**Hand-over after the visit to the drainage contractor**

The contractor surveys house connections and street sewers, and today has to dig where nobody can see. He wants a tethered sewer crawler with a pan-and-tilt camera, a motor reel, a control trolley and a flight case. We would build 150 sets a year.

What he needs:

- Pipes of 100 to 400 mm bore, with bends of up to 30 degrees, and 180 m of reach from one shaft.
- Survey speed of at least 10 m/min, also at the far end.
- The crawler goes down on its own tether through a 450 mm opening. It must land without hitting the camera, and must not drop if power fails.
- The camera sees the whole wall round the pipe, and looks at least 100 degrees away from straight ahead.
- Sewage, grease and grit, with flooding up to 5 m deep.
- Distance logged in steps of 10 mm or finer. The crew must be able to find the crawler from the street.
- Supply from 100 to 240 V mains. The working side is 48 V DC and 400 W. If the mains fails at the far end, the crawler must still come back.
- An emergency stop at the reel and another at the screen.
- The reel stands at the shaft. In the van it has a shelf space 700 long, 350 wide and 500 mm high.
- One person wheels trolley and reel together through a 500 mm gap, and parks them on a sloping street.
- The whole set weighs at most 65 kg, and no single load more than 30 kg.
- The crawler travels closed in its case.

We are a small machine shop. This volume carries no production moulds; one simple form for a piece is the most we can do.

**Design reasoning**

**What the pipe, the shaft and the tether ask**

The tether weighs 9.5 kg per 200 m. Its jacket is specified to slide at 0.3, so its 180 m weigh 84 N and drag with about 84 × 0.3 = 25 N, or 30 N after a 30 degree bend; at 0.4 that would be 42. Slope and dirt add some 15 N. The reel's lever holds the tether with 5 N, just what hangs in a 10 m shaft. In a shallow shaft all of them reach the pipe, and the 90 degrees at its mouth and the 30 of the bend raise them to 5 × e^(0.3 × 2.09) = 9; a lever with 14 N and a jacket at 0.4 would make that 32. So the crawler must pull 54 N instead of 89. At 10.5 kg (estimated) it grips with 103 × 0.6 = 62 N. Grip is therefore the limit, and weight is useful.

In the shaft, crawler and 10 m of tether hang with 108 N on a full drum. The crawler needs about 85 W at the far end.

**Choices that settle the layout**

| Question | Chosen | Rejected, and why |
|---|---|---|
| Driving four wheels | One motor a side, lengthwise between the wheels | Motors across: 84 mm long, with 49 mm between the wheels. Two lengthwise a side: 168 mm in a 128 mm swelling |
| Linking the wheels | Nine equal gears a side | A chain needs a tensioner inside the sealed room |
| Body metal | Brass | Aluminium weighs a third and gives away grip |
| Tether cores | 1.5 mm² | 0.75 mm² has 9.6 ohms and passes at most 48² / (4 × 9.6) = 60 W |
| Lowering | Arm hinged near the front axle | A tail eye lands the crawler on its camera; hung level, it is 522 mm long |
| Reel drive | Motor beside the drum, chain 18:54 | A motor in line adds 172 mm to a reel 289 mm wide |
| Laying the tether | Reversing spindle, belt-driven from the drum | A second motor can lose step with the drum |

**Wheels that pull to the limit of grip**

Each 30 W motor gives 1.46 N m at 105 rpm. A 15:30 bevel pair and the gears leave 2.57 N m a side at 52.5 rpm. That is 2 × 2.57 / 0.045 = 114 N, nearly twice the grip, and π × 0.09 × 52.5 = 14.8 m/min. Motors with 90 rpm would pull more, but reach only about 9 m/min on the 65 mm wheels for narrow pipe.

The gears have 28 teeth of module 1 and are 7 mm wide. Eight steps of 28 mm give a wheelbase of 224 mm. With the peak of 3.86 N m on one wheel, a tooth takes 3.86 / 0.014 = 276 N, and bends with 276 / (7 × 1 × 0.35) = 113 MPa. Case-hardened steel bears about 430, or 300 in idlers, whose teeth bend both ways; the bevel pinion's teeth take 342 / (5 × 0.85 × 0.3) = 268.

Each axle runs in a 688 bearing in the hull and a 6800 in the side cover, behind a double-lip seal.

**Bends, and a camera that may hit the wall**

A joint with a vertical axis lets the camera swing 45 degrees each way. A spring presses a plunger on the flat end of its tongue: 61 N × 10 mm = 0.6 N m brings it back straight.

| Axis | Needed | Available |
|---|---|---|
| Wheels | 54 N of pull | 114 N from the motors, 62 N of grip |
| Camera rotation | 0.5 kg at 10 mm = 0.05 N m, plus seal | 0.08 × 56/16 = 0.28 N m, rated 0.25 |
| Camera tilt | less weight, plus O-rings | 0.08 × 44/16 = 0.22 N m, rated 0.18 |
| Drum | 108 N × 0.16 m = 17.3 N m | 6.4 × 3 = 19.2 N m, rated 18, for a short lift 30 |

Rotation is endless, through a slip ring and on a crossed roller bearing. Both last gears slip, at 0.4 and 0.3 N m, so a knock doesn't break the small motors.

**A drum for 200 m in a van shelf**

The core is 230 mm across, the flanges 336, with 192 between them. The spindle moves the tether 6 mm a turn. Its stroke of 178 mm lays 29.7 turns a layer, so eight layers hold 29.7 × 8 × π × 0.274 = 204 m and reach 318 mm, even if the layers don't nest.

The chain pulls 17.3 / 0.069 = 251 N and breaks at 4,400. The motor's spring brake holds 0.5 × 25 × 3 = 37.5 N m without power. A hanging crawler is wound up by hand against the closed brake: a 500 mm ratchet with an 8 mm hexagon bit, which the model lacks and each set must bring, takes (37.5 + 17.3) / 0.5 = 110 N, plus the gears' friction, and the other hand steadies the reel. If the bit slips, the brake still holds; with the brake open, the key would whip round and the crawler fall. The brake's release is therefore only for a crawler that lies in the pipe.

A sprung lever senses the tether's pull and trims the drum's speed. The counter wheel passes 200 mm a turn; ten holes and two sensors give a count each 5 mm.

**One trolley that carries the reel**

Two plates carry bars, wheels, castors, electronics bay and screen. The reel hooks over a 25 mm beam, so both roll as one load. Pedals turn eccentrics that press shoes into the tyres.

**What each family is made of**

| Pieces | Material | Process and what it asks |
|---|---|---|
| Hull, side and top covers | brass C360, nickel-plated | Milled; pocket corners rounded for the cutter |
| Wheel gears | 16MnCr5 | Hobbed, case-hardened, bores ground |
| Axles, hubs, plug nose and sleeve, clevis | stainless 316 | Turned; flats and pockets milled |
| Cable arm | stainless 316 | Milled from bar |
| Tyres | NBR | Moulded on their hubs, in a simple form |
| Wheels for 100 mm pipe | stainless 316 | Turned, seat milled; then coated with corundum in epoxy, with the seat masked; 65 mm over the grit |
| Camera housings | aluminium 6061-T6 | Turned and milled; bearing seats bored with their spigots |
| Reel plates, trolley frames, arms | aluminium 6061-T6 | Laser-cut, flat, drilled afterwards |
| Pan, hood, covers | aluminium 5052-H32 | Laser-cut; pan and hood bent |
| Drum core, cups, sheaves | aluminium 6061-T6 | Turned |
| Belt guard | ABS | Vacuum-formed with 3 degrees of draft |

Motors, bearings, seals, chain, belt, spindle, slip rings, camera module, display, battery, castors and empty case are bought.

**Power and signals over 200 m**

The tether's 4.8 ohms at 2.3 A leave the crawler 48 − 11 = 37 V; its board slows the wheels only below 36. The 48 V side draws 6.9 A at the peak, 331 W.

The 124 Wh battery carries the rated load, about 290 W with losses, for 26 minutes. Driving back 180 m takes 12, or about 17 on 65 mm wheels.

The tether runs from slip ring to drum, over lever and counter, to a keyed plug on the arm. Its aramid braid is potted at both ends. The tether's tail and the camera lead come with their plugs on and pass 14 mm ports into the crawler. A 512 Hz coil lets the crew find the crawler.

**Order of building, and reaching things later**

The hull gets its valve, nose plug, bearings and gears, then complete side covers with motors and axles, then board, top cover and arm. Joint and camera follow, then the wheels, each with one M6 screw, and last the tether's plug. The reel is stacked on its near plate and closed with the far one. The trolley is built between its frames. The camera comes off by one ring nut, the tether by another.

**Check against the brief**

| Target | Verdict |
|---|---|
| 100 to 400 mm bore | Met by calculation from 120 mm: the 90 mm wheels make the crawler 102 wide and suit 120 mm upward. For 100 mm the case holds four tapered 65 mm wheels, coated with grit because bare steel slips. Their four M6 × 16 screws aren't in the model yet and must be packed with them, since the M6 × 20 of the 90 mm wheels are too long. On them the arm's lugs reach √(20² + 44.3²) = 48.6 mm from the pipe's middle, which leaves 1.4 mm, too little for an oval pipe or a stepped joint: 100 mm isn't shown, and the lugs must be lower. The wheels' grip is to be tested |
| 30 degree bends | Missed in a sharp bend of 100 mm bore: the joint swings 45, but the outer wheels find 100 / cos 15° − 112 × tan 15° = 74 mm from the inner corner, where hull and wheel need 38 + 46.5 = 84.5. The wheelbase must shrink; passage to be tested |
| 180 m reach | Not shown: the tether is 200 m, and the grip leaves 62 − (30 + 15 + 9) = 8 N in hand, but grease that takes it below 54 / 103 = 0.52 stops the crawler, which then needs ballast. With 14 N at the lever and a jacket at 0.4 it would be 27 N short. 8 N are little, so the reach and the jacket's 0.3 in a dirty pipe are to be tested |
| 10 m/min | Met by calculation: on the 90 mm wheels 14.8 on the flat and 13.6 on their shoulders in a 120 mm pipe, on the 65 mm wheels 9 × 105/90 = 10.5, not shown, since 5% of slip uses it up; to be tested at the far end, where wheels may slip and the small ones may need faster motors |
| 450 mm opening, landing clear of the camera | About 365 mm, hanging 47 degrees nose-up, so the tail lands first; estimate, to be tested. The air valve's cap touches about 4 mm before the wheels and must be recessed |
| No drop without power | Met by calculation, 37.5 against 17.3 N m, also when winding by hand, since the brake stays closed while the crawler hangs; the force on the ratchet and the heat in the brake are to be tested |
| Camera view | Met: endless rotation, 115 degrees of tilt |
| Sewage, grease and grit | Open: the camera's housings are bare aluminium against nickel-plated brass and would corrode; they must be anodised, and the seals' life tested |
| 5 m flooding | 1 bar of air inside against 0.5 outside; to be tested |
| Distance steps | Met, 5 mm |
| Finding it from the street | Coil fitted; range to be tested |
| 100 to 240 V mains; 48 V, 400 W | Met: 331 W at the peak, where the battery adds what the 300 W mains supply lacks |
| Return on battery | Met by calculation with a full battery, at most about 17 of 26 minutes |
| Two stops | Fitted: either cuts every drive and lets the drum's brake close; direct opening to IEC 60947-5-5 must still be specified for both |
| Reel space | Met, about 597 × 289 × 435 |
| 500 mm gap | Met: 405, or 450 with the castors turned sideways |
| Parking on a slope | Not shown: the contractor must name the slope, then hold and tipping are to be worked out. To be tested |
| 65 kg, 30 kg a load | About 54 and 24; estimates, to be weighed |
| Closed case | Met by calculation: with the tether unplugged, the crawler stands in a foam bed cut to its wheels and camera. Its lugs reach 27 + 45 + 48 = 120 mm up, where the closed lid leaves 182, and four draw catches hold the lid |

Some weak spots stay open. The tether bends to a radius of three diameters on the lever's tip and exit rollers, so it is a wearing part and needs larger rollers, and the lever stores only 16 mm. In a shaft deeper than about 10 m the hanging tether outweighs the lever's 5 N and holds it down, so it can't trim the drum there without a stronger gas spring, to be fitted for deep shafts only, since in shallow ones its pull would use up the crawler's grip. In a 400 mm pipe the camera sits about 145 mm below the middle; we must ask the contractor whether he needs it raised. The spare leads must come off their horn before the reel hangs there. The tablet is screwed to its holder, and the lock on its clamp does nothing yet. The trolley's power, network and video electronics are specified as one bought unit.

design.py (build123d, millimetres) builds the pieces and their assembly, and ends with product, the parts list, where each made piece names the folder of its shop programs. Its other words: bodies: what moves as one, the first standing still; joins: how the copies of a body hold; joints: a tree, each at 0 in the pose drawn; stops: copies that meet at the end of a range; loops: pins that close a linkage; couples: gears, screws, belts and cables; followers: pushed along until they touch; springs: their two ends; cables: drawn only; order: each copy with the way it comes from, and how far; show: about six seconds of the product at work; along: threaded on before the wire is fixed; beside: lies by the product; yearly: how many are made in a year; spec: the ratings, loads, sizes and flows of such a product; drives: what moves each axis; tools: tool points with their payload. Part 1 of 6:

FILE: design.py
"""Tethered sewer crawler with pan-and-tilt camera, motor reel, control trolley and flight case."""

import math
from functools import cache

from build123d import *


# ---- Crawler: x forward, y left, z up from the axles
WHEEL_D, HUB_D = 90, 56
WHEEL_IN, WHEEL_OUT = 24.5, 51
RIBS, RIB_GAP = 24, 4.4
MODULE, TEETH = 1, 28  # nine equal gears a side
GEAR_STEP = MODULE * TEETH
AXLE_X = 4 * GEAR_STEP
AXLES = (-AXLE_X, AXLE_X)
DRIVE_X = -2 * GEAR_STEP
IDLERS = [k * GEAR_STEP for k in (-3, -1, 0, 1, 2, 3)]
HULL_TAIL, HULL_NOSE, HULL_TOP = -150, 141, 34
WEB_Y, SPLIT_Y, HULL_Y = 5.5, 16, 23  # gear web, cover joint, outside
SIDE_Z = 25.5
BULGE_X, BULGE_Y, BULGE_Z = 64, 38, 13
TRAIN_R, SIDE_SEAL_R = 15.8, 17.6  # gear room and its O-ring
GEAR_IN, GEAR_OUT = 6, 13
SIDE_SCREWS = [(x, z) for x in (-126, -88, -44, 0, 44, 88, 126) for z in (-21.7, 21.7)]
SIDE_SEAT, SIDE_COUNTERBORE = 19.5, 6
SIDE_DOWELS = [(-136, 0), (136, 0)]
DOWEL_FIT, DOWEL_DEPTH, DOWEL_SLIDE = 3.03, 3.5, 0.5  # the rear dowel places the side cover; the front one, in a slot, only levels it
BEVEL_TEETH, PINION_TEETH = 30, 15
MOTOR_X, MOTOR_Y, MOTOR_D, MOTOR_L, MOTOR_ROOM = -27, 24.5, 22, 84, 11.5
MOTOR_SCREWS = [(u, v) for u in (-6, 6) for v in (-6, 6)]
BRACKET_T, BRACKET_WALL, EAR_IN, EAR_OUT, PINION_BEARINGS = 13, 2.5, 16.7, 20.2, (0, 5)
EAR_SCREWS = [(MOTOR_X - back, z) for back in (3, 10) for z in (-13.6, 13.6)]
LEAD_WAY_X, LEAD_WAY_Z, WAY_WALL = (59, 79), (16.8, 21.3), 0.8  # takes a motor's lead with its 16 x 2 plug over the gear room
BEARING_Y, SEAL_Y, BOSS_Y = 21, 22.5, 30
FLANGE_Y, REGISTER, REGISTER_H = 34.5, (11, 16), 4  # wheel seat and its oval register
WHEEL_PINS = [(-9.5, 0), (9.5, 0)]
WHEEL_SCREW_Y, KEY_Y, AXLE_KEY_L = 50, 11.3, 7
BAY_TAIL, BAY_NOSE, BAY_Y, BAY_FLOOR = -132, 133, 10.5, 24.5  # electronics bay
TOP_SEAL = 1.7  # from the bay's wall to the middle of its O-ring
BOARD_X, BOARD_Z, BOARD_SIZE, BOARD_T = -20, 26, (156, 20), 1.6
BOARD_HOLES = [(-74, 0), (0, 0), (66.5, 0)]
BOARD_PLUGS = {"tether": (74, 0), "camera": (50.5, 0), "right motor": (25, 0), "left motor": (-34.5, 0), "coil": (-66.5, -4.4), "capacitor": (63.6, 6.5)}
COIL_X, WELL_Y, WELL_FLOOR, CAPACITOR_X, STEP_Y, STEP_FLOOR = -117, 4, 10, 87, 8.5, 18
TOP_Z, TOP_Y = 37, 20
TOP_SCREWS = [(x, y) for x in (-142, -104, -62, -20, 22, 62, 96, 136) for y in (-16, 16)]
ARM_X, ARM_Z, ARM_T, ARM_Y, ARM_TAIL = AXLE_X, 42, 9, 13.8, -182
ARM_SWING = 135
LUG_TOP, ENTRY_X, ENTRY_SHIM = 48, 113, 1
PORT_D, PORT_FLOOR, PORT_CONE, ENTRY_PLUG_L, NOSE_PLUG_L = 14, 127.9, 0.8, 6.8, 7.5  # the ports pass the plugs of tether tail (13.3 x 2) and camera lead (8.8 x 4.2)
SOCKET_Z, CATCH_Z, VALVE_Z = 33, 21.5, -5
PLUG_D, PLUG_L, MOUTH, SHELL_FLATS = 28, 115, 22, 24
SOCKET_KEY, PLUG_KEY = (6, 3), (4.2, 14.2)  # inner end and place along the plug of each key pin
NOSE_SEAL, GLAND_SPIGOT, GLAND_RING_D, GLAND_RING_T = 4.8, 1.3, 27, 1
SLEEVE_RUN, SLEEVE_R, SLEEVE_BEND, SLEEVE_TAIL = 14, 22, 42, 42

# ---- Spring joint: x from its pivot
JOINT_X, CAMERA_Z, JOINT_SWING = 168, 7, 45
CLEVIS_D, CLEVIS_BACK, CLEVIS_SEAT = 42, HULL_NOSE - JOINT_X, -17
CLEVIS_SCREWS = [(y, z) for y in (-11.9, 11.9) for z in (-11.9, 11.9)]
TONGUE, TONGUE_BACK, JAW_FLOOR, STOP_X, COLLAR_X, JOINT_PIN = 20, -4, -11, 11, 14, (5, 16)
PLUNGER_D, LINER_D, SPRING_D, SPRING_WIRE, SPRING_L = 22, 25, 18, 2.1, 20.5
SPRING_COILS, SPRING_FREE = 3, 24.8  # active coils and free length
SPRING_SEAT = CLEVIS_BACK + GLAND_RING_T
CONNECTOR_L, CONNECTOR_FLOOR, CONTACT_X = 79, 29, 16.4
CONNECTOR_RIM, SEAL_ROOM = 10, 4.4  # the collar that the coupling nut draws on, and the seat that the cable seal fills to 85 %
SOCKET_FLANGE, SOCKET_PEG, FLOAT_SCREWS = (22, 1.5), [(0, -9)], [(0, -9), (0, 9)]

# ---- Camera: x from its coupling face
CAMERA_D, SPIGOT_D, COUPLING_D = 70, 56, 66
INDEX_Z, INDEX_D, INDEX_L = -30.1, 2.5, 18
INDEX_OUT, COUPLING_THREAD = 10, 6.2  # so far from home the index pin enters and the nut catches; the contacts meet at 6
BASE_BACK, BASE_FRONT, FORK_X, TILT_X = -10.5, 12.5, 13, 67
PLATE_BACK, POST_A, POST_B = -13.5, 12, 20
CAMERA_BOARD_X = PLATE_BACK - POST_A
CAP_FLOOR = CAMERA_BOARD_X - BOARD_T - POST_B
CAP_BACK = CAP_FLOOR - 2.5
POSTS = [(-18, -6), (18, -6)]
CAMERA_PLUGS = {"camera plug": (-14.6, -5.6), "slip ring": (-0.5, -5.6), "roll motor": (14.1, -5.6)}
RING_SCREWS = [(-8.7, 0), (8.7, 0)]
FINE, SMALL_TEETH, ROLL_TEETH, MIDDLE_TEETH, TILT_TEETH = 0.5, 16, 56, 42, 44
ROLL_MOTOR_Z = FINE * (SMALL_TEETH + ROLL_TEETH) / 2
MIDDLE_X = TILT_X - FINE * (MIDDLE_TEETH + TILT_TEETH) / 2
TILT_MOTOR_X, TILT_MOTOR_Y = MIDDLE_X - FINE * (SMALL_TEETH + MIDDLE_TEETH) / 2, 16.8
ROLL_GEAR_X, ROLL_BEARING, BASE_FLOOR, NECK_END = -8, (-1, 7), -3.2, -10.2
ROLL_CLIP_X, ROLL_SPRING_H, TILT_WEB, TILT_SPRING_H = -8.2, 1.5, (23.4, 24.8), 0.68  # the two slip clutches
ROLL_HOME, TILT_HOME, HOME_SWITCH, MAGNET = (10.4, -17.9), (-12, -3), (3, 5), (4, 2)
MICRO_HOLES = (-4.5, 4.5)
FORK_IN, FORK_BEARING, FORK_FLOOR, FORK_OUT, FORK_NOSE, FORK_SEAL_R = 16.4, 18.9, 22.4, 27, 19.5, 13.4
FINE_IN, FINE_OUT = 22.8, 26.6
FORK_SCREWS = [(x, s * z) for x, z in ((20, 14.5), (49, 16.3), (78.5, 11.5)) for s in (-1, 1)]
HEAD_R, HEAD_Y, HEAD_FRONT, MODULE_X, MODULE_FRONT, LAMP_X, BEZEL_SEAL, WINDOW_X = 26, 16, 21.5, 4, 15, 21, 19, 24
BEZEL_BORE, BEZEL_GROOVE, BEZEL_END, HEAD_RELIEF = 26.4, 1.5, 16.3, (14, 16)
LEAD_IN, LEAD_IN_ANGLE = 1, 20  # eases the bezel's O-ring into the head (ISO 3601-2)
LAMP_RING, LAMP_LEADS, LENS_HOOD_D, WINDOW_D = (20, 11.4), [(7.7, -2), (7.7, 2)], 10.4, 9
MODULE_SCREWS = [(0, -10.7), (0, 10.7)]
TILT_SWING, FOCUS_TRAVEL = 115, 1.5
TILT_PLAY = 0.24  # end play between the collars and the bearings; 0.1 is left at the tightest

# ---- Reel: x toward its hooks, y across, z up from the ground
REEL_Y, REEL_T = 126, 6
REEL_OUTLINE = [(-214, 0, 12), (-238, 24, 14), (-238, 190, 150), (-257, 268, 34), (-130, 392, 300), (27, 439, 22), (105, 328, 260), (266, 264, 30), (262, 218, 7),
                (246, 220, 7), (245, 253, 14), (215, 253, 14), (218, 208, 15), (158, 50, 3), (140, 47, 6), (135, 32, 6), (147, 26, 3), (137, 16, 3), (93, 36, 7), (93, 0, 4)]
REEL_WINDOWS = [[(-100, 345, 12), (-36, 375, 150), (21, 386, 20), (25, 358, 20), (71, 313, 14), (6, 212, 14)],
                [(-40, 203, 6), (-49, 172, 45), (-28, 143, 8), (-43, 80, 14), (-162, 99, 30), (-188, 122, 25), (-193, 208, 6), (-157, 214, 36), (-157, 292, 12), (-124, 311, 12)],
                [(44, 200, 5), (105, 294, 18), (184, 248, 20), (112, 55, 22), (76, 51, 60), (-2, 70, 16), (13, 135, 6), (56, 148, 38)]]
HANDLE, CROSS_BARS = (15, 413), [(184, 215), (114, 36), (-147, 70)]
NEAR_HOLES, FAR_SCREW = [(70, 7), (196, 282)], (157, 278)
DRUM, SPINDLE, GUIDES = (0, 180), (-203, 251), [(-151, 305), (-225, 175)]
FLANGE_D, FLANGE_T, CORE_D, CORE_BORE, DRUM_NEAR, DRUM_FAR = 336, 3, 230, 208, -106, 86
WEB_T, WEBS = 10, (-70, 60)
CORE_RELIEF, HAND_HOLE_D, HAND_HOLE_R = (224, 57), 54, 68  # the thinner wall between the webs, and the far web's openings
DRUM_COVER_LIFT, DRUM_COVER_T, DRUM_COVER_BORE = 28, 1, 92
WEB_RECESS = (42, 86, 6)  # radii and depth, on the near web's inner face
HOUSING_BORE, HOUSING_GAP, HOUSING_LEAD, V_RING_W = 79, 2, (135, 20.5), 9  # the slip ring's sealed room; angle and level of its lead
CRANK_HEX, CRANK_DEPTH, CRANK_HOLE, CUP_FLOOR = 8, 10, 12, 3  # the ratchet's 8 mm hexagon bit enters the drum shaft's far end
TETHER_D, PACK_D = 5.5, 304
TAIL_R, TAIL_Y = 32, -30  # where the tether's inner end passes web and core
ANCHOR_D, ANCHOR_L, ANCHOR_HOLE, ANCHOR_SPIGOT, BELL_R, POTTING_L = 40, 30, 35, 3.4, 14, 18  # the tether's anchor and its hole in the core
CUP_D, CUP_T, SMALL_CUP_D, SMALL_CUP_T = 84, 14, 36, 12
DRUM_FLOAT, SPINDLE_FLOAT = 1.4, 0.9  # working heights of the wave washers behind the far bearings
KEY_START, KEY_L, MOTOR_KEY = 57, 63, (14, 20)
RAILS, RAIL_W, RAIL_T, RAIL_ENDS = [(-214, 90), (-190, 16)], 45, 8, (-14, 0, 14)
RAIL_NOTCH = (4, 90)  # the chain guard passes the far end
WINCH, WINCH_Y, WINCH_L, WINCH_PLATE_T, WINCH_SCREWS = (-188.5, 53), 80, 172, 8, (-1, 14)
WINCH_SLIDE, WINCH_EDGES, JACK_LUG, RELEASE_AT = (-5, 1), (-222, -160), 8, 12  # a jack screw moves the motor to take up the chain
DRIVE_CHAIN = dict(pitch=8, roller=5, plate=7.1, inner=3, width=8.6, tooth=2.8, y=99, teeth=(18, 54))  # ISO 606 05B-1, 94 links
SPROCKET_HUB, SPROCKET_SCREW = 12, 7  # from the middle of the chain
LAYER_BELT = dict(pitch=3, width=9, y=112.5, teeth=(40, 80))
BELT_IDLER, BELT_IDLER_D, IDLER_SLIDE, IDLER_WAY, IDLER_WASHER = (-45, 215), 19, 5, 66, 1.6  # slides each way in the far plate
SPINDLE_D, SPINDLE_LEAD = 16, 12
GUARD_H, GUARD_T, GUARD_R, GUARD_SCREWS = 33.5, 2, (77, 30.5, 46), [(0, 126), (-186, 48), (44, 228)]  # round drum, motor and spindle
GUARD_LOBE, GUARD_NOTCH = 10, ((-158, 170), 14)  # round the last post, and between chain and belt
GUARD_PLATE_Y, GUARD_PLATE_T, GUARD_POSTS = 92, 1.5, [(-135, 228), (-95, 118), (82, 180)]
BOX_L, BOX_H, BOX_D, BOX_WALL, BOX_FLOOR, BOX_Y, PANEL_T = 136, 56, 40, 8, 3, -8, 3  # the sealed control box
PANEL_SCREWS = [(u, v) for u in (-56, -28, 0, 28, 56) for v in (-25.4, 25.4)]
BOX_SCREWS, BOX_GLANDS = [(u, depth) for u in (-42, 42) for depth in (24, 34)], [(-10, 26), (10, 26)]
STOP_BUTTON, REEL_SOCKET = (-216, 112), (-20, 0)
CHEEK_GROMMETS, LEAD_TURNS, LEAD_TURN_R, LEAD_CLIP = [(-178, 320), (-237, 208), (-229, 199), (-208, 189)], 8, 13.5, (-218, 152)  # way of the carriage lead, clear of the belt guard
REEL_BOARD_SIZE, REEL_BOARD_LIFT = (110, 38), 7
REEL_BOARD_HOLES = [(u, v) for u in (-51, 51) for v in (-15, 15)]
REEL_PLUGS = {"supply": (-42, 12), "data": (-50, 5), "slip ring": (-44, -14), "motor": (6, 8.56), "Hall": (34, 2), "sensors": (35, -14), "resistor": (-7, -15.5)}
CARRIAGE_Y, CARRIAGE_TRAVEL = -20, (-79, 99)
CHEEK_Y, CHEEK_T, LEVER_Y, LEVER_SWING = 7, 3, 10.3, 12
LEVER_SHIM = 0.25  # between lever and cheeks, on pivot and stop pin: keeps the lever sensor at its gap
PIVOT, LEVER_TIP, LEVER_STOP = (-134, 366), (-226, 366), (-182, 361)
EXIT, SPACER, KEEPER = (-316, 148.5), (-234, 314), (-208, 393)
COUNTER, PINCH_D, PINCH_ANGLE, PINCH_SQUEEZE = (-277, 197), 24, -70, 0.6  # the tyre presses the tether into the counter wheel with about 15 N
STRUT_FOOT, STRUT_TOP, STRUT_Y, SHOULDERS = (-232, 292), (-168, 382), -17.6, (10, 6)
LEVER_SENSOR = (-200, 364)  # the cheek's slanted edge covers it more and more as the lever goes down
COUNTER_R, ROLLER_R = 29.1, 14  # at the groove's root: 200 mm of tether a turn
COUNTER_HOLES, COUNTER_HOLES_R, SHEAVE_SHIM, SHEAVE_PLAY = 10, 22, 0.5, 0.1

# ---- Trolley: x right, y away from the operator, z up from the ground
FRAME_X, FRAME_T = 99, 5
FRAME_OUTLINE = [(4, 114, 12), (115, 432, 60), (113, 543, 28), (176, 543, 28), (228, 470, 60), (224, 378, 150), (346, 160, 120), (500, 160, 200), (590, 172, 30), (590, 76, 24), (440, 64, 60), (330, 114, 100)]
HOOD_FOOT, HOOD_LEAN, HOOD_L, HOOD_BEND, HOOD_TOP, HOOD_BARS = (23, 147), 71, 286, 56, 60, (45, 255)
PAN_FOOT, PAN_L, PAN_BEND, PAN_BACK, PAN_LIP, PAN_BARS = (21.1, 120), 324, 120, 351.5, 48, (69, 269)
SKIN_T, SKIN_R, SKIN_W, BAR, BAR_HOLES = 2, 3, 195.4, 16, (-70, 70)
GASKET_T, GASKET_BAND, MAIN_SWITCH, DRAINS = 2, (3, 12), (55, 91), [(-86, 304), (86, 304)]  # the band lies so far outside and inside the skins
BACK_BAR, INLET, EARTH, LEAD_SOCKET, GLAND, CONVERTER_AT = 290, (-50, 83), (10, 91), (60, 255), (-60, 255), 165  # along the back; the inlet lies below the hung reel's cross bar
UNIT_SCREWS = [(u, v) for u in (-60, 60) for v in (-25, 25)]
CHARGER_AT, BATTERY_AT = 131, 221  # along the floor
FRONT_BAR, BEAM, BEAM_D, BEAM_END = (19, 137), (200, 440), 25, 34
TROLLEY_WHEEL, TROLLEY_WHEEL_D, TROLLEY_WHEEL_X, TROLLEY_WHEEL_W = (435, 100), 200, 136, 60
CASTOR, CASTOR_H, CASTOR_D, CASTOR_TRAIL = (143, 55), 128, 100, 32
OUTRIGGER_SCREWS, STEM_LOCK = [(41, 143), (69, 143)], (25, 14)
BRAKE, BRAKE_SWING, BRAKE_PIN_R, BRAKE_PIN_UP, BRAKE_WASHER_H = (562, 100), 80, 18, 130, 1.5
SHOE_PIVOT, SHOE_X, SHOE_T, SHOE_GAP, PEDAL_T, PEDAL_UP = (541, 148), 143.5, 15, 1.2, 12, 40
CAM_D, CAM_THROW, CAM_UP = 30, 6, 243
ELBOW, NECK, SCREEN_ARM_X, SCREEN_ARM_T = (146, 513), (175, 863), 92.5, 6
CLAMP_DISC_L = 22
ELBOW_SWING, ELBOW_PIN_R, NECK_PIN_R, INDEX_R = (-15, 40), 29, 22, 42
SCREEN_LEAN, SCREEN_STEPS, COVER_SWING = 15, (0, 20, 40), 165
HOLDER_X, HOLDER_CHEEK_T, HOLDER_T = 77, 15, 3
NECK_UP, NECK_BACK = 155, 59  # the pivot, from the middle of the screen
TABLET_T, TABLET_BACK_T, SCREEN = 22, 2, (268, 182)
TABLET_TOP, TABLET_FOOT = (172, 112), (165, -108)
BUTTONS, CONSOLE_STOP, JOYSTICK, CLAMP_LOCK = [(-43, -106), (43, -106), (-153, 64), (153, 89)], (-153, 89), (0, -114), (22, 127)
TABLET_LEAD, TABLET_RIM, TABLET_SEAL = (40, -60), 9.5, 7.3
mirrored = lambda half: [*half, *((-u, v) for u, v in half if u)]
TABLET_SCREWS = mirrored([(0, -136), (42, -124.3), (135, -104.5), (161.5, -75), (158.5, -20), (163.3, 35.5), (168.5, 80), (145, 108.5), (98, 108.5)])
DOCK_SCREWS = mirrored([(0, 108.5), (50, 108.5), (86, -107.5)])
CLAMP_SCREWS, HOLDER_SCREWS = [(-30, 126), (30, 126)], (60, 120)
COVER_ARM_X, COVER_Y, COVER_Z, COVER_T, COVER_SCREWS, COVER_FOOT = 103.5, 68, (30, 240), 2, (45, 156), (116, 170)
COVER_RIVETS = mirrored([(36, COVER_Z[0] + 15), (96, COVER_Z[1] - 9)])
HANGER_TOP, HANGER_FOOT, HANGER_RISE, HANGER_L, HANGER_T, HORN_AT, HORN_D, HORN_X = 492, 183, 35, 116, 5, 104, 12, (-48, 90)
HANGER_KNEE, HANGER_W, HANGER_R = 36, 22, 7
COILS, COIL_BORE = (-28, 30, 72), 120

# ---- Flight case: x along it, z up from the ground
CASE_L, CASE_W, TRAY_H, LID_H, CASE_WALL, CASE_FOOT = 700, 204, 55, 135, 8, 6
FOAM_Z, FOAM_T = 27, 25
BIG_CAP, SMALL_CAPS, WRENCH = (-303, 60), [(-227, 62), (-205, 20)], (-218, -64)
CRAWLER_BED, GRIT_WHEELS, LID_CATCHES = (-22, 34), [(-275, -4), (120, -57), (195, -57), (270, -57)], (-150, 150)  # the bed's place is that of the crawler's middle

TIGHT = 0.02  # a hole in which an m6 dowel stays is reamed this much under its size
PITCH = {1.6: 0.35, 2: 0.4, 2.5: 0.45, 3: 0.5, 4: 0.7, 5: 0.8, 6: 1, 8: 1.25, 10: 1.5}
CLEAR = {1.6: 1.8, 2: 2.4, 2.5: 2.9, 3: 3.4, 4: 4.5, 5: 5.5, 6: 6.6, 8: 9}
AXES = {"X": Vector(1, 0, 0), "Y": Vector(0, 1, 0), "Z": Vector(0, 0, 1)}
MIDDLE = [(0, 0)]
BASED = (Align.CENTER, Align.CENTER, Align.MIN)
CUT = Mode.SUBTRACT


# ---- Sketches and features. Across X a point is (y, z), across Y (x, z), across Z (x, y).

def polar(r, angle, about=(0, 0)):
    return about[0] + r * math.cos(math.radians(angle)), about[1] + r * math.sin(math.radians(angle))


def ring_of(r, count, first=0, about=(0, 0)):
    return [polar(r, first + 360 * k / count, about) for k in range(count)]


def moved(points, by):
    return [(p[0] + by[0], p[1] + by[1], *p[2:]) for p in points]


def less(a, b):
    return a[0] - b[0], a[1] - b[1]


def bearing_of(a, b):
    """The direction from a to b, in degrees."""
    return math.degrees(math.atan2(b[1] - a[1], b[0] - a[0]))


def crossing(a, angle_a, b, angle_b):
    """Where two lines meet, each given by a point and a direction."""
    return polar(math.dist(a, b) * math.sin(math.radians(angle_b - bearing_of(a, b))) / math.sin(math.radians(angle_b - angle_a)), angle_a, a)


def box(u0, u1, v0, v1, r=0):
    return [(u0, v0, r), (u1, v0, r), (u1, v1, r), (u0, v1, r)]


def oblong(u0, u1, r):
    return box(u0 - r, u1 + r, -r, r, r)


def both_sides(half):
    """An outline that is symmetric about u = 0, from its right half."""
    return [*half, *((-p[0], *p[1:]) for p in half[::-1] if p[0])]


def level(axis, at):
    return {"X": Plane.YZ.offset(at), "Y": Plane.XZ.offset(-at), "Z": Plane.XY.offset(at)}[axis]


def seat(axis, at, u=0, v=0, way=1):
    """A place on a level, with its z along the axis (way 1) or against it."""
    return Location(Plane(level(axis, at).from_local_coords((u, v)), x_dir=AXES["Y" if axis == "X" else "X"], z_dir=AXES[axis] * way))


def outline(plane, corners):
    """A closed sketch through corners (u, v). A third number rounds the corner, or chamfers it if it is negative."""
    points, runs = [Vector(c[0], c[1]) for c in corners], []
    for k, corner in enumerate(corners):
        here, size = points[k], corner[2] if len(corner) > 2 else 0
        back, on = (points[k - 1] - here).normalized(), (points[(k + 1) % len(points)] - here).normalized()
        half = math.acos(max(-1, min(1, back.dot(on)))) / 2
        reach = size / math.tan(half) if size > 0 else -size
        crown = here + (back + on).normalized() * (size / math.sin(half) - size) if size > 0 else None
        runs.append((here + back * reach, crown, here + on * reach))
    with BuildSketch(plane) as sketch:
        with BuildLine():
            for (start, crown, end), (following, _, _) in zip(runs, runs[1:] + runs[:1]):
                if crown is not None:
                    ThreePointArc(start, crown, end)
                elif (end - start).length > 1e-6:
                    Line(start, end)
                if (following - end).length > 1e-6:
                    Line(end, following)
        make_face()
    return sketch.sketch


def pad(axis, a, b, corners, mode=Mode.ADD):
    extrude(outline(level(axis, min(a, b)), corners), abs(b - a), dir=AXES[axis], mode=mode)


def pocket(axis, a, b, corners):
    pad(axis, a, b, corners, CUT)


def turn(axis, corners, mode=Mode.ADD):
    """Revolves a half section of (radius, length) about an axis."""
    plane = {"X": Plane(x_dir=(0, 1, 0), origin=(0, 0, 0), z_dir=(0, 0, -1)), "Y": Plane.XY, "Z": Plane.XZ}[axis]
    revolve(outline(plane, corners), Axis((0, 0, 0), AXES[axis]), mode=mode)


def boss(axis, a, b, d, spots=MIDDLE, mode=Mode.ADD):
    with Locations(*(seat(axis, min(a, b), *p) for p in spots)):
        Cylinder(d / 2, abs(b - a), align=BASED, mode=mode)


def drill(axis, a, b, d, spots=MIDDLE):
    boss(axis, a, b, d, spots, CUT)


def cone(axis, a, b, da, db, spots=MIDDLE, mode=CUT):
    with Locations(*(seat(axis, a, *p, way=1 if b > a else -1) for p in spots)):
        Cone(da / 2, db / 2, abs(b - a), align=BASED, mode=mode)


def blind(axis, a, b, d, pilot, further, spots):
    """A hole of d from a to b, whose pilot runs further and ends in the drill's point."""
    way = 1 if b > a else -1
    drill(axis, a, b, d, spots)
    drill(axis, b, b + way * further, pilot, spots)
    cone(axis, b + way * further, b + way * (further + pilot / 2 * math.tan(math.radians(20))), pilot, 0, spots)


def tap(axis, a, b, d, spots=MIDDLE, pitch=None):
    pitch = pitch or PITCH[d]
    blind(axis, a, b, d, d - pitch, 2 * pitch, spots)


def ream(axis, a, b, d, spots=MIDDLE):
    blind(axis, a, b, d, d - 0.2, 0.55, spots)


def countersink(axis, a, b, d, spots=MIDDLE):
    """For an ISO 10642 screw of size d whose head lies flush with level a."""
    drill(axis, a, b, CLEAR[d], spots)
    cone(axis, a, a + math.copysign(2.24 * d - CLEAR[d], b - a) / 2, 2.24 * d, CLEAR[d], spots)


def groove(axis, a, b, path, width):
    """An O-ring groove; path(offset) gives the corners of its middle line, moved outward."""
    band = outline(level(axis, min(a, b)), path(width / 2)) - outline(level(axis, min(a, b)), path(-width / 2))
    extrude(band, abs(b - a), dir=AXES[axis], mode=CUT)


def leaving(wheels):
    """For a belt that runs anticlockwise round wheels (centre, radius), the angle at which it leaves each. A negative radius presses on its back."""
    return [bearing_of(a, b) - math.degrees(math.acos((ra - rb) / math.dist(a, b))) for (a, ra), (b, rb) in zip(wheels, wheels[1:] + wheels[:1])]


def wrapped(*wheels):
    """The area that such a belt encloses."""
    angles = leaving(wheels)
    with BuildSketch() as sketch:
        with BuildLine():
            for k, (centre, r) in enumerate(wheels):
                wrap = (angles[k] - angles[k - 1]) % math.copysign(360, r)
                ThreePointArc(*(polar(r, angles[k - 1] + share * wrap, centre) for share in (0, 0.5, 1)))
                Line(polar(wheels[k - 1][1], angles[k - 1], wheels[k - 1][0]), polar(r, angles[k - 1], centre))
        make_face()
    return sketch.sketch


def arc_slot(thickness, about, r, start, swing, width):
    with BuildSketch() as slot:
        with BuildLine(mode=Mode.PRIVATE) as line:
            CenterArc(about, r, start, swing)
        SlotArc(line.edge(), width)
    extrude(slot.sketch, thickness, dir=(0, 0, 1), mode=CUT)


def half_tooth(module, teeth, backlash, r):
    """Half the angle that a 20 degree involute tooth fills at radius r."""
    pitch_r, involute = module * teeth / 2, lambda a: math.tan(a) - a
    base = pitch_r * math.cos(math.radians(20))
    return math.degrees((math.pi * module / 2 - backlash) / (2 * pitch_r) + involute(math.radians(20)) - involute(math.acos(min(1, base / r))))


def gear_teeth(a, b, module, teeth, backlash, first=0):
    """A spur gear along z, with a tooth on +x unless turned by first."""
    tip, root = module * (teeth / 2 + 1), module * (teeth / 2 - 1.25)
    foot = max(root, module * teeth / 2 * math.cos(math.radians(20)))
    with BuildSketch(Plane.XY.offset(a)) as sketch:
        with BuildLine():
            for k in range(teeth):
                middle = first + 360 * k / teeth
                at = lambda r, side, turn=0: polar(r, middle + turn + side * half_tooth(module, teeth, backlash, r))
                for side in (-1, 1):
                    ThreePointArc(at(foot, side), at((foot + tip) / 2, side), at(tip, side))
                    if foot > root:
                        Line(at(root, side), at(foot, side))
                ThreePointArc(at(tip, -1), polar(tip, middle), at(tip, 1))
                ThreePointArc(at(root, 1), polar(root, middle + 180 / teeth), at(root, -1, 360 / teeth))
        make_face()
    extrude(sketch.sketch, b - a, dir=(0, 0, 1))


def bent_strip(length, angle, flange, t, r, lip=None):
    """The edge of a sheet whose outside runs along u for length, then turns up by angle for flange. lip: angle and flange of a bend at its start."""
    inside = (length - t * math.tan(math.radians(angle / 2)), t)
    end = polar(flange, angle, (length, 0))
    bend = [(length, 0, r + t), end, polar(t, angle + 90, end), (*inside, r)]
    if lip:
        return bend + [(-u, *rest) for u, *rest in bent_strip(0, *lip, t, r)[-2:0:-1]]
    return [(0, 0), *bend, (0, t)]


PLATE_SCREWS = ring_of(25.3, 3, 30)
ROLL_SWITCH_X = BASE_FRONT - 2
CUP_SCREWS, CUP_CENTRE_SCREWS, SMALL_CUP_SCREWS = ring_of(36, 3, 90), ring_of(7.5, 3, 0), ring_of(13, 4, 0)
FLANGE_SCREWS, WEB_SCREWS = ring_of((CORE_D + CORE_BORE) / 4, 8, 15), (30, 150, 270)
WINCH_HOLES = ring_of(22, 4, 45, WINCH)
RAIL_BOX_HOLES = [(BOX_D - RAIL_W / 2 - depth, BOX_Y + u) for u, depth in BOX_SCREWS]
DRUM_COVER_SCREWS, FAR_COVER_SCREWS = ring_of(95, 6, 7), ring_of(84, 6, 30)
COUNTER_SENSORS = [polar(COUNTER_HOLES_R, 80 - k * 360 / COUNTER_HOLES, COUNTER) for k in (0, 1.25)]  # in quadrature: 5 mm a count, and the direction
PINCH = polar(COUNTER_R + TETHER_D + PINCH_D / 2 - PINCH_SQUEEZE, PINCH_ANGLE, COUNTER)
CHEEK_PINS = [COUNTER, EXIT, PINCH, SPACER]
RAIL_SCREWS = [[(x + u, z) for x, z in RAILS for u in ends] for ends in (RAIL_ENDS[:2], RAIL_ENDS)]  # far, near
ANCHOR_SEAT = math.sqrt(CORE_RELIEF[0] ** 2 - ANCHOR_D ** 2) / 2
STOP_BAR_X = ARM_X + ARM_T / 2 / math.sin(math.radians(ARM_SWING)) - (LUG_TOP - ARM_Z) / math.tan(math.radians(ARM_SWING))
bay = lambda out: box(BAY_TAIL - out, BAY_NOSE + out, -BAY_Y - out, BAY_Y + out, 5.2 + out)
top_seal = lambda out: bay(TOP_SEAL + out)
fork_seal = lambda out: oblong(TILT_MOTOR_X, TILT_X, FORK_SEAL_R + out)
box_room = lambda out: box(BOX_WALL - BOX_L / 2 - out, BOX_L / 2 - BOX_WALL + out, BOX_WALL - BOX_H / 2 - out, BOX_H / 2 - BOX_WALL + out, 5.2 + out)
box_seal = lambda out: box_room(2 + out)


# ---- Crawler

def side_seal(out):
    """Round the gear room, with a hump over the lead way and one below, since a side cover fits either way up."""
    r, rise, spread = SIDE_SEAL_R + out, LEAD_WAY_Z[1] + WAY_WALL + 1 - SIDE_SEAL_R, 1 + out * math.tan(math.radians(22.5))
    back, front = LEAD_WAY_X[0] - spread, LEAD_WAY_X[1] + spread
    upper = [(AXLE_X + r, r, r), (front + rise, r, 6 - out), (front, r + rise, 6 + out), (back, r + rise, 6 + out), (back - rise, r, 6 - out), (-AXLE_X - r, r, r)]
    return upper + [(x, -z, corner) for x, z, corner in upper[::-1]]


def port_mouth(axis, at, spot):
    cone(axis, at, at - PORT_CONE, PORT_D + 2 * PORT_CONE, PORT_D, [spot])


def make_hull():
    with BuildPart() as hull:
        pad("X", HULL_TAIL, HULL_NOSE, both_sides([(HULL_Y, -SIDE_Z), (HULL_Y, HULL_TOP, -2.5)]))
        for s in (1, -1):
            pocket("Y", s * SPLIT_Y, s * HULL_Y, box(-HULL_NOSE - 0.3, HULL_NOSE + 9, -SIDE_Z - 9, SIDE_Z + 0.3, 3.3))  # seat of the side cover
            pocket("Y", s * WEB_Y, s * SPLIT_Y, oblong(-AXLE_X, AXLE_X, TRAIN_R))
            groove("Y", s * (SPLIT_Y - 1.2), s * SPLIT_Y, side_seal, 2)
            tap("Y", s * SPLIT_Y, s * 10.8, 3, SIDE_SCREWS)
            ream("Y", s * SPLIT_Y, s * 11, 3 - TIGHT, SIDE_DOWELS)
            drill("Y", s * WEB_Y, s * (WEB_Y - 5), 15.99, [(x, 0) for x in AXLES])  # N7, for a 688 bearing; its floor takes the wheel's inward thrust
        drill("Y", -WEB_Y, WEB_Y, 13, [(x, 0) for x in AXLES])
        pocket("Y", -SPLIT_Y, SPLIT_Y, box(*LEAD_WAY_X, *LEAD_WAY_Z, 2.2))
        drill("Y", -WEB_Y, WEB_Y, 6, [(x, 0) for x in (*IDLERS, DRIVE_X)])
        pocket("Z", BAY_FLOOR, HULL_TOP, bay(0))
        boss("Z", BAY_FLOOR, BOARD_Z, 5, moved(BOARD_HOLES, (BOARD_X, 0)))
        tap("Z", BOARD_Z, BOARD_Z - 5, 2, moved(BOARD_HOLES, (BOARD_X, 0)))
        pocket("Z", LEAD_WAY_Z[0], BAY_FLOOR, box(*LEAD_WAY_X, -STEP_Y, STEP_Y, 3.2))  # the motor leads come up here
        pocket("Z", STEP_FLOOR, BAY_FLOOR, box(CAPACITOR_X - 5.5, BAY_NOSE, -STEP_Y, STEP_Y, 5.2))  # room of capacitor and gland
        pocket("Z", WELL_FLOOR, STEP_FLOOR, box(CAPACITOR_X + 5, BAY_NOSE, -WELL_Y, WELL_Y, 3.2))  # way of the tether's tail
        pocket("Z", CAMERA_Z - PORT_D / 2 - 0.5, STEP_FLOOR, box(121.5, BAY_NOSE, -WELL_Y, WELL_Y, 3.2))  # way of the camera lead
        groove("Z", HULL_TOP - 1.2, HULL_TOP, top_seal, 2)
        tap("Z", HULL_TOP, HULL_TOP - 5.9, 3, TOP_SCREWS)
        tap("X", HULL_NOSE, HULL_NOSE - 6.9, 3, moved(CLEVIS_SCREWS, (0, CAMERA_Z)))
        drill("X", HULL_NOSE, PORT_FLOOR + 0.5, PORT_D, [(0, CAMERA_Z)])
        drill("X", HULL_NOSE, PORT_FLOOR, PORT_D - 0.25, [(0, CAMERA_Z)])
        cone("X", PORT_FLOOR, PORT_FLOOR - 4.1, PORT_D - 0.25, 0, [(0, CAMERA_Z)])
        port_mouth("X", HULL_NOSE, (0, CAMERA_Z))
        ream("X", HULL_TAIL, HULL_TAIL + 7, 6, [(0, CATCH_Z)])
        tap("X", HULL_TAIL, HULL_TAIL + 10, 8, [(0, VALVE_Z)], 1)
        drill("X", HULL_TAIL, -123, 3, [(0, VALVE_Z)])  # air passage
        drill("Y", -WEB_Y, WEB_Y, 4, [(-123.5, VALVE_Z)])
    return hull.part


def make_side_cover():
    axles = [(x, 0) for x in AXLES]
    with BuildPart() as cover:
        pad("X", -BULGE_X, BULGE_X, [(HULL_Y, -SIDE_Z), (BULGE_Y, -SIDE_Z, BULGE_Z - SIDE_Z), (BULGE_Y, SIDE_Z, BULGE_Z - SIDE_Z), (HULL_Y, SIDE_Z)])
        pad("Z", -SIDE_Z, SIDE_Z, both_sides([(BULGE_X, HULL_Y), (BULGE_X, BULGE_Y, -5)]), Mode.INTERSECT)
        pad("Y", SPLIT_Y, HULL_Y, box(-HULL_NOSE, HULL_NOSE, -SIDE_Z, SIDE_Z, 4))
        boss("Y", HULL_Y, BOSS_Y, 28, axles)
        pocket("Y", SPLIT_Y, EAR_OUT, oblong(-60, LEAD_WAY_X[0] + 2, TRAIN_R))
        pocket("Y", SPLIT_Y, EAR_OUT, box(*LEAD_WAY_X, -LEAD_WAY_Z[1], LEAD_WAY_Z[1], 3.2))  # the motor's lead rises here
        pocket("Y", EAR_OUT, 35.8, box(-48.5, MOTOR_X + MOTOR_L + 1.6, -MOTOR_ROOM, MOTOR_ROOM, 3.2))  # room of the motor
        ream("Y", EAR_OUT, EAR_OUT + 4.5, 6, [(DRIVE_X, 0)])
        drill("Y", SPLIT_Y, BEARING_Y, 18.99, axles)  # N7, for a 6800 bearing
        drill("Y", BEARING_Y, SEAL_Y, 15, axles)
        drill("Y", SEAL_Y, BOSS_Y, 22, axles)  # H8, for a 12 x 22 x 7 seal
        drill("Y", SPLIT_Y, SIDE_SEAT, CLEAR[3], SIDE_SCREWS)
        drill("Y", SIDE_SEAT, BULGE_Y, SIDE_COUNTERBORE, SIDE_SCREWS)
        ream("Y", SPLIT_Y, SPLIT_Y + DOWEL_DEPTH, DOWEL_FIT, SIDE_DOWELS[:1])
        pocket("Y", SPLIT_Y, SPLIT_Y + DOWEL_DEPTH, moved(oblong(-DOWEL_SLIDE, DOWEL_SLIDE, DOWEL_FIT / 2), SIDE_DOWELS[1]))
        tap("Y", EAR_OUT, EAR_OUT + 5.2, 2, EAR_SCREWS)
    return cover.part


def make_top_cover():
    with BuildPart() as cover:
        pad("Z", HULL_TOP, TOP_Z, box(HULL_TAIL, HULL_NOSE, -TOP_Y, TOP_Y, 3))
        pocket("Y", -TOP_Y, TOP_Y, [(HULL_TAIL, TOP_Z - 1.5), (HULL_TAIL + 1.5, TOP_Z), (HULL_TAIL, TOP_Z)])
        for s in (1, -1):
            pad("Y", s * (ARM_Y + 0.2), s * TOP_Y, [(ARM_X - 9, TOP_Z), (ARM_X + 18, TOP_Z), (ARM_X + 18, LUG_TOP, -4), (ARM_X - 9, LUG_TOP, -4)])
        pad("Y", -9.5, 9.5, [(STOP_BAR_X, TOP_Z), (ARM_X + 18, TOP_Z), (ARM_X + 18, LUG_TOP, -4), (STOP_BAR_X, LUG_TOP)])  # stops the raised arm
        drill("Y", -TOP_Y, TOP_Y, 5 - TIGHT, [(ARM_X, ARM_Z)])
        drill("Z", HULL_TOP, TOP_Z, PORT_D, [(ENTRY_X, 0)])
        port_mouth("Z", TOP_Z, (ENTRY_X, 0))
        countersink("Z", TOP_Z, HULL_TOP, 3, TOP_SCREWS)
    return cover.part


def make_cable_arm():
    low, top, heel, nose = ARM_Z - ARM_T / 2, ARM_Z + ARM_T / 2, HULL_TAIL - 0.5, ARM_X + ARM_T / 2
    with BuildPart() as arm:
        pad("Y", -ARM_Y, ARM_Y, [(nose, low, ARM_T / 2), (nose, top, ARM_T / 2), (ARM_TAIL, top), (ARM_TAIL, 17), (heel, 17, -1.5), (heel, low, 3.2)])
        pad("X", ARM_TAIL, nose, both_sides([(ARM_Y, 17, -3), (ARM_Y, top, -1.5)]), Mode.INTERSECT)
        pocket("Z", 29, top, [(nose, -4), (nose, 4), (-110, 4), (-166, 7.5, 6.5), (-166, -7.5, 6.5), (-110, -4)])  # the cable lies in this slot
        drill("Y", -ARM_Y, ARM_Y, 5.03, [(ARM_X, ARM_Z)])
        tap("X", ARM_TAIL, ARM_TAIL + 9.1, 16, [(0, SOCKET_Z)], 1)
        drill("X", ARM_TAIL, -163, 8, [(0, SOCKET_Z)])
        drill("X", ARM_TAIL, heel, 3.5, [(0, CATCH_Z)])  # the catch's ball snaps into its mouth
    return arm.part


def make_motor_bracket():
    half, floor = MOTOR_ROOM - 0.03, BRACKET_T - BRACKET_WALL
    with BuildPart() as bracket:  # its flanks fit the cover's pocket, which takes the tooth force
        pad("Z", 0, BRACKET_T, [(u - MOTOR_Y, s * v) for s, order in ((1, 1), (-1, -1))
                                for u, v in [(13.5, half), (EAR_IN, half), (EAR_IN, 15.6), (EAR_OUT, 15.6), (EAR_OUT, half), (35.5, half)][::order]])
        drill("Z", 0, PINION_BEARINGS[1] + 5, 18.99)  # N7, for the pinion's two 6800 bearings
        drill("Z", 0, floor, 15)
        drill("Z", 0, BRACKET_T, 10)
        drill("Z", 0, floor, 6.5, MOTOR_SCREWS)
        countersink("Z", floor, BRACKET_T, 2, MOTOR_SCREWS)
        drill("X", EAR_IN - MOTOR_Y, EAR_OUT - MOTOR_Y, 2.2, [(z, x + BRACKET_T - MOTOR_X) for x, z in EAR_SCREWS])
    return bracket.part


def port_plug_rim():
    """The outside of a plug that stays on its lead, from its cone at z = 0 past the groove of its 12 x 1 O-ring."""
    r = PORT_D / 2 - 0.03
    return [(r + PORT_CONE - 0.17, 0), (r + PORT_CONE - 0.17, 0.2), (r, PORT_CONE + 0.03), (r, 1.2), (6.2, 1.2), (6.2, 2.6), (r, 2.6)]


def make_entry_plug():
    r, clip = PORT_D / 2 - 0.03, TOP_Z - HULL_TOP + ENTRY_SHIM
    with BuildPart() as plug:  # carries the M6 x 0.75 gland; with a DIN 471 groove under the cover
        turn("Z", [(3, 0, -1), *port_plug_rim(), (r, clip), (6.7, clip), (6.7, clip + 1.1), (r, clip + 1.1), (r, ENTRY_PLUG_L, -0.3), (3, ENTRY_PLUG_L)])
    return plug.part


def make_nose_plug():
    with BuildPart() as plug:  # holds the camera lead's seal; the gland ring keeps it in the hull
        turn("Z", [(4, 0, -0.5), *port_plug_rim(), (PORT_D / 2 - 0.03, NOSE_PLUG_L, -0.5), (2, NOSE_PLUG_L), (2, NOSE_SEAL + 1.2), (4, NOSE_SEAL)])
    return plug.part


def make_idler():
    with BuildPart() as gear:
        gear_teeth(GEAR_IN, GEAR_OUT, MODULE, TEETH, 0.06)
        boss("Z", WEB_Y + 0.15, GEAR_IN, 12)
        drill("Z", 11.6, GEAR_OUT, 12)
        drill("Z", WEB_Y, GEAR_OUT, 8)
    return gear.part


def make_drive_gear():
    with BuildPart() as gear:
        gear_teeth(GEAR_IN, GEAR_OUT, MODULE, TEETH, 0.06)
        turn("Z", [(0, WEB_Y + 0.15), (6, WEB_Y + 0.15), (6, GEAR_IN), (9, GEAR_IN), (9, GEAR_OUT), (7.02, GEAR_OUT, 0.6), (7.02, 18, -0.4), (0, 18)])  # the bevel wheel is pressed on
        drill("Z", WEB_Y, 18, 8)
    return gear.part


def make_axle_gear():
    with BuildPart() as gear:
        gear_teeth(GEAR_IN, GEAR_OUT, MODULE, TEETH, 0.06)
        turn("Z", [(0, GEAR_IN), (10, GEAR_IN), (10, GEAR_OUT), (8.5, GEAR_OUT, 0.6), (8.5, SPLIT_Y - 1), (0, SPLIT_Y - 1)])
        turn("Z", [(0, GEAR_IN), (8.75, GEAR_IN), (8.75, 7.6, 0.6), (0, 7.6)], CUT)  # room for the circlip
        drill("Z", GEAR_IN, SPLIT_Y, 10)
        pocket("Z", GEAR_IN, SPLIT_Y, box(0, 6.4, -1.5, 1.5))  # DIN 6885 keyway, 3 wide
    return gear.part


def gear_pin(head, spigot=0):
    top = head + 1.2
    end = [(2.985, top), (2.985, top + spigot, -0.5)] if spigot else []
    with BuildPart() as pin:
        turn("Z", [(0, 0.5), (3.015, 0.5, -0.4), (3.015, WEB_Y), (3.98, WEB_Y), (3.98, head), (5.5, head), (5.5, top, -0.3), *end, (0, top + spigot)])
        tap("Z", top + spigot, top + spigot - 4.5, 3)  # for a puller
    return pin.part


def make_idler_pin():
    return gear_pin(11.8)


def make_drive_pin():
    return gear_pin(18.2, 4.8)  # the side cover carries its outer end


def make_axle():
    with BuildPart() as axle:
        turn("Z", [(0, 0.6), (4, 0.6, -0.4), (4, WEB_Y + 0.05), (4.995, WEB_Y + 0.05, -0.2), (4.995, 6.5), (4.8, 6.5), (4.8, 7.6), (4.995, 7.6), (4.995, BEARING_Y), (6, BEARING_Y, -0.4),
                   (6, BOSS_Y + 0.6), (13, BOSS_Y + 0.6, -0.3), (13, FLANGE_Y, -0.3), (0, FLANGE_Y)])
        pad("Z", FLANGE_Y, FLANGE_Y + REGISTER_H, box(-REGISTER[0] / 2 + 0.03, REGISTER[0] / 2 - 0.03, -REGISTER[1] / 2 + 0.03, REGISTER[1] / 2 - 0.03, REGISTER[0] / 2 - 0.03))
        drill("Z", BOSS_Y, FLANGE_Y, 3 - TIGHT, WHEEL_PINS)
        tap("Z", FLANGE_Y + REGISTER_H, 28.4, 6)
        pocket("X", 3.2, 5, box(-1.5, 1.5, KEY_Y - AXLE_KEY_L / 2 - 1.5, KEY_Y + AXLE_KEY_L / 2 + 1.5, 1.5))
    return axle.part


def wheel_seat(z):
    """The pocket and pin holes by which every wheel sits on an axle."""
    pocket("Z", z, z + REGISTER_H + 0.5, box(-REGISTER[0] / 2, REGISTER[0] / 2, -REGISTER[1] / 2, REGISTER[1] / 2, REGISTER[0] / 2))
    drill("Z", z, z + 5, 3.2, WHEEL_PINS)

def make_wheel_hub():
    with BuildPart() as hub:
        turn("Z", [(0, FLANGE_Y), (15, FLANGE_Y), (15, WHEEL_IN, -0.5), (HUB_D / 2, WHEEL_IN), (HUB_D / 2, 47), (17, WHEEL_OUT), (10, WHEEL_OUT), (9, WHEEL_SCREW_Y), (0, WHEEL_SCREW_Y)])
        wheel_seat(FLANGE_Y)
        countersink("Z", WHEEL_SCREW_Y, FLANGE_Y, 6)
    return hub.part


def make_tyre():
    r, hub = WHEEL_D / 2, HUB_D / 2
    with BuildPart() as tyre:
        turn("Z", [(hub, WHEEL_IN), (r, WHEEL_IN, 1.5), (r, 39, 14), (32, 47, 3), (hub, 47)])
        with BuildSketch(Plane.XY.offset(WHEEL_IN)):
            with PolarLocations(38, RIBS, 180 / RIBS):
                Rectangle(16, RIB_GAP)
        extrude(amount=WHEEL_OUT - WHEEL_IN, mode=CUT)
        turn("Z", [(hub, WHEEL_IN), (r - 4.5, WHEEL_IN), (r - 4.5, 37, 10), (30.5, 44.5), (hub, 44.5)])  # the carcass under the ribs
    return tyre.part


def make_valve_cap():
    with BuildPart() as cap:
        turn("Z", [(4, 0, -0.5), (7, 0, -0.5), (7, 15, -1), (0, 15), (0, 12), (3.5, 11), (3.5, 8.5), (4, 8.5)])
    return cap.part


def make_socket_shell():
    collar, flat = MOUTH - 10.2, SHELL_FLATS / 2
    with BuildPart() as shell:
        turn("Z", [(5, -8), (8, -8, -0.7), (8, -2), (7.2, -2), (7.2, 0), (13.5, 0), (13.5, collar, -0.5), (10.2, collar), (10.2, collar + 2), (11, collar + 2), (11, MOUTH, -0.7),
                   (7.5, MOUTH, -0.5), (7.5, 12), (7, 11), (7, 0), (5, 0)])
        for s in (1, -1):
            pocket("X", s * flat, s * 14, box(-8, 8, 0, collar))  # for a spanner
        pocket("X", 7.2, flat, box(-1.55, 1.55, PLUG_KEY[1] - 2, MOUTH + 2, 1.55))  # the plug's key must enter here before its nut can start
        drill("X", 0, flat, 3 - TIGHT, [(0, SOCKET_KEY[1])])
    return shell.part


def make_plug_nose():
    with BuildPart() as nose:
        turn("Z", [(5, 6.2), (6.96, 6.2, -0.4), (6.96, 7.7), (6.2, 7.7), (6.2, 9.2), (6.96, 9.2), (6.96, 12), (7.45, 12.5), (7.45, MOUTH),
                   *moved([(10, 0), (10, 3), (8.75, 3), (8.75, 7.5), (7.2, 7.5), (7.2, 9.5), (8, 9.5), (8, 17, -0.7), (5, 17)], (0, MOUTH))])
        drill("X", 0, 8, 3 - TIGHT, [(0, PLUG_KEY[1])])
    return nose.part


def make_plug_nut():
    with BuildPart() as nut:
        turn("Z", moved([(11.2, -9), (PLUG_D / 2, -9, -1), (PLUG_D / 2, 7, -1), (8.85, 7), (8.85, 3), (11.2, 3), (11.2, 0), (11, 0), (11, -7), (11.2, -7)], (0, MOUTH)))
    return nut.part


def make_plug_sleeve():
    r = PLUG_D / 2
    with BuildPart() as sleeve:  # the tether's aramid braid is potted in its bore
        turn("Z", [(8, MOUTH + 7.5), (11, MOUTH + 7.5), (r, 48, 60), (r, 96, 30), (7, PLUG_L), (5, PLUG_L), (5, PLUG_L - 8), (3, PLUG_L - 8), (3, 82.7), (7.5, 81.1), (7.5, MOUTH + 18.5), (8, MOUTH + 18.5)])
    return sleeve.part


# ---- Spring joint

def make_clevis():
    r, bore, reach = CLEVIS_D / 2, PLUNGER_D / 2 + 0.2, STOP_X - 0.02
    apex = reach / math.cos(math.radians(JOINT_SWING))
    with BuildPart() as clevis:
        turn("X", [(GLAND_RING_D / 2 + 0.2, CLEVIS_BACK), (r, CLEVIS_BACK, -1), (r, STOP_X), (bore, STOP_X), (bore, JAW_FLOOR), (LINER_D / 2, JAW_FLOOR), (LINER_D / 2, SPRING_SEAT, -0.3),
                   (GLAND_RING_D / 2 + 0.2, SPRING_SEAT)])
        pad("Z", -r, r, [(CLEVIS_BACK, -r - 1), (apex - r - 1, -r - 1), (apex, 0, reach), (apex - r - 1, r + 1), (CLEVIS_BACK, r + 1)], Mode.INTERSECT)  # the flanks are the stops
        pocket("X", JAW_FLOOR, STOP_X, box(-r, r, -TONGUE / 2 - 0.1, TONGUE / 2 + 0.1))
        drill("X", CLEVIS_BACK, CLEVIS_SEAT, CLEAR[3], CLEVIS_SCREWS)
        drill("X", CLEVIS_SEAT, STOP_X, 6, CLEVIS_SCREWS)
        drill("Z", -r, r, JOINT_PIN[0] - TIGHT)
    return clevis.part


def make_gland_ring():
    with BuildPart() as ring:  # the clevis clamps it to the hull, where it squeezes the camera lead's seal
        turn("Z", [(2, -GLAND_SPIGOT), (3.95, -GLAND_SPIGOT, -0.3), (3.95, 0), (GLAND_RING_D / 2, 0), (GLAND_RING_D / 2, GLAND_RING_T), (2, GLAND_RING_T)])
    return ring.part


def make_plunger():
    r, seat_z = PLUNGER_D / 2 - 0.04, SPRING_SEAT + SPRING_L
    with BuildPart() as plunger:
        turn("Z", [(9.3, SPRING_SEAT + 6.2), (r, SPRING_SEAT + 6.2, -0.4), (r, TONGUE_BACK, -0.2), (5, TONGUE_BACK), (5, seat_z), (9.3, seat_z)])
    return plunger.part


def make_centring_spring():
    return tube(SPRING_D, SPRING_D - 2 * SPRING_WIRE, SPRING_L)


def make_connector():
    half, flange = TONGUE / 2, CONNECTOR_FLOOR - SOCKET_FLANGE[1]
    with BuildPart() as connector:
        turn("X", [(4, COLLAR_X), (22, COLLAR_X), (22, 17), (30.9, 27), (30.9, CONNECTOR_L - CONNECTOR_RIM), (32.25, CONNECTOR_L - CONNECTOR_RIM), (32.25, CONNECTOR_L), (SPIGOT_D / 2, CONNECTOR_L, -0.5),
                   (SPIGOT_D / 2, CONNECTOR_FLOOR), (6.5, CONNECTOR_FLOOR), (6.5, CONTACT_X), (4, CONTACT_X, -0.5)])
        drill("X", flange, CONNECTOR_FLOOR, SOCKET_FLANGE[0] + 1)
        drill("X", flange - 3, flange, 2.1, SOCKET_PEG)  # clocks the socket to the index pin
        pad("X", TONGUE_BACK, COLLAR_X, box(-half, half, -half, half))  # the plunger presses on its flat end
        pocket("X", TONGUE_BACK, 4, box(-half, half, -2.6, 2.6))
        drill("X", 4, COLLAR_X, 5)
        drill("X", CONTACT_X - SEAL_ROOM, COLLAR_X, 8)  # squeezes the cable seal by 14 % of its wall; the socket only shuts it in
        drill("Z", -half, half, JOINT_PIN[0] + 0.03)
        ream("X", CONNECTOR_L, CONNECTOR_L + INDEX_OUT - INDEX_L, INDEX_D - TIGHT, [(0, INDEX_Z)])
    return connector.part


def make_stop_ring():
    return tube(44, 30, COLLAR_X - STOP_X)


def make_coupling_nut():
    r, thread = CAMERA_D / 2, COUPLING_D / 2
    with BuildPart() as nut:
        turn("Z", [(31, -52), (32, -52), (r, -45, 12), (r, 7.8, -0.4), (thread + 0.2, 7.8), (thread + 0.2, COUPLING_THREAD), (thread, COUPLING_THREAD), (thread, -1), (thread + 0.2, -1),
                   (thread + 0.2, -5), (thread - 0.5, -5), (thread - 0.5, -CONNECTOR_RIM), (31, -CONNECTOR_RIM)])
    return nut.part
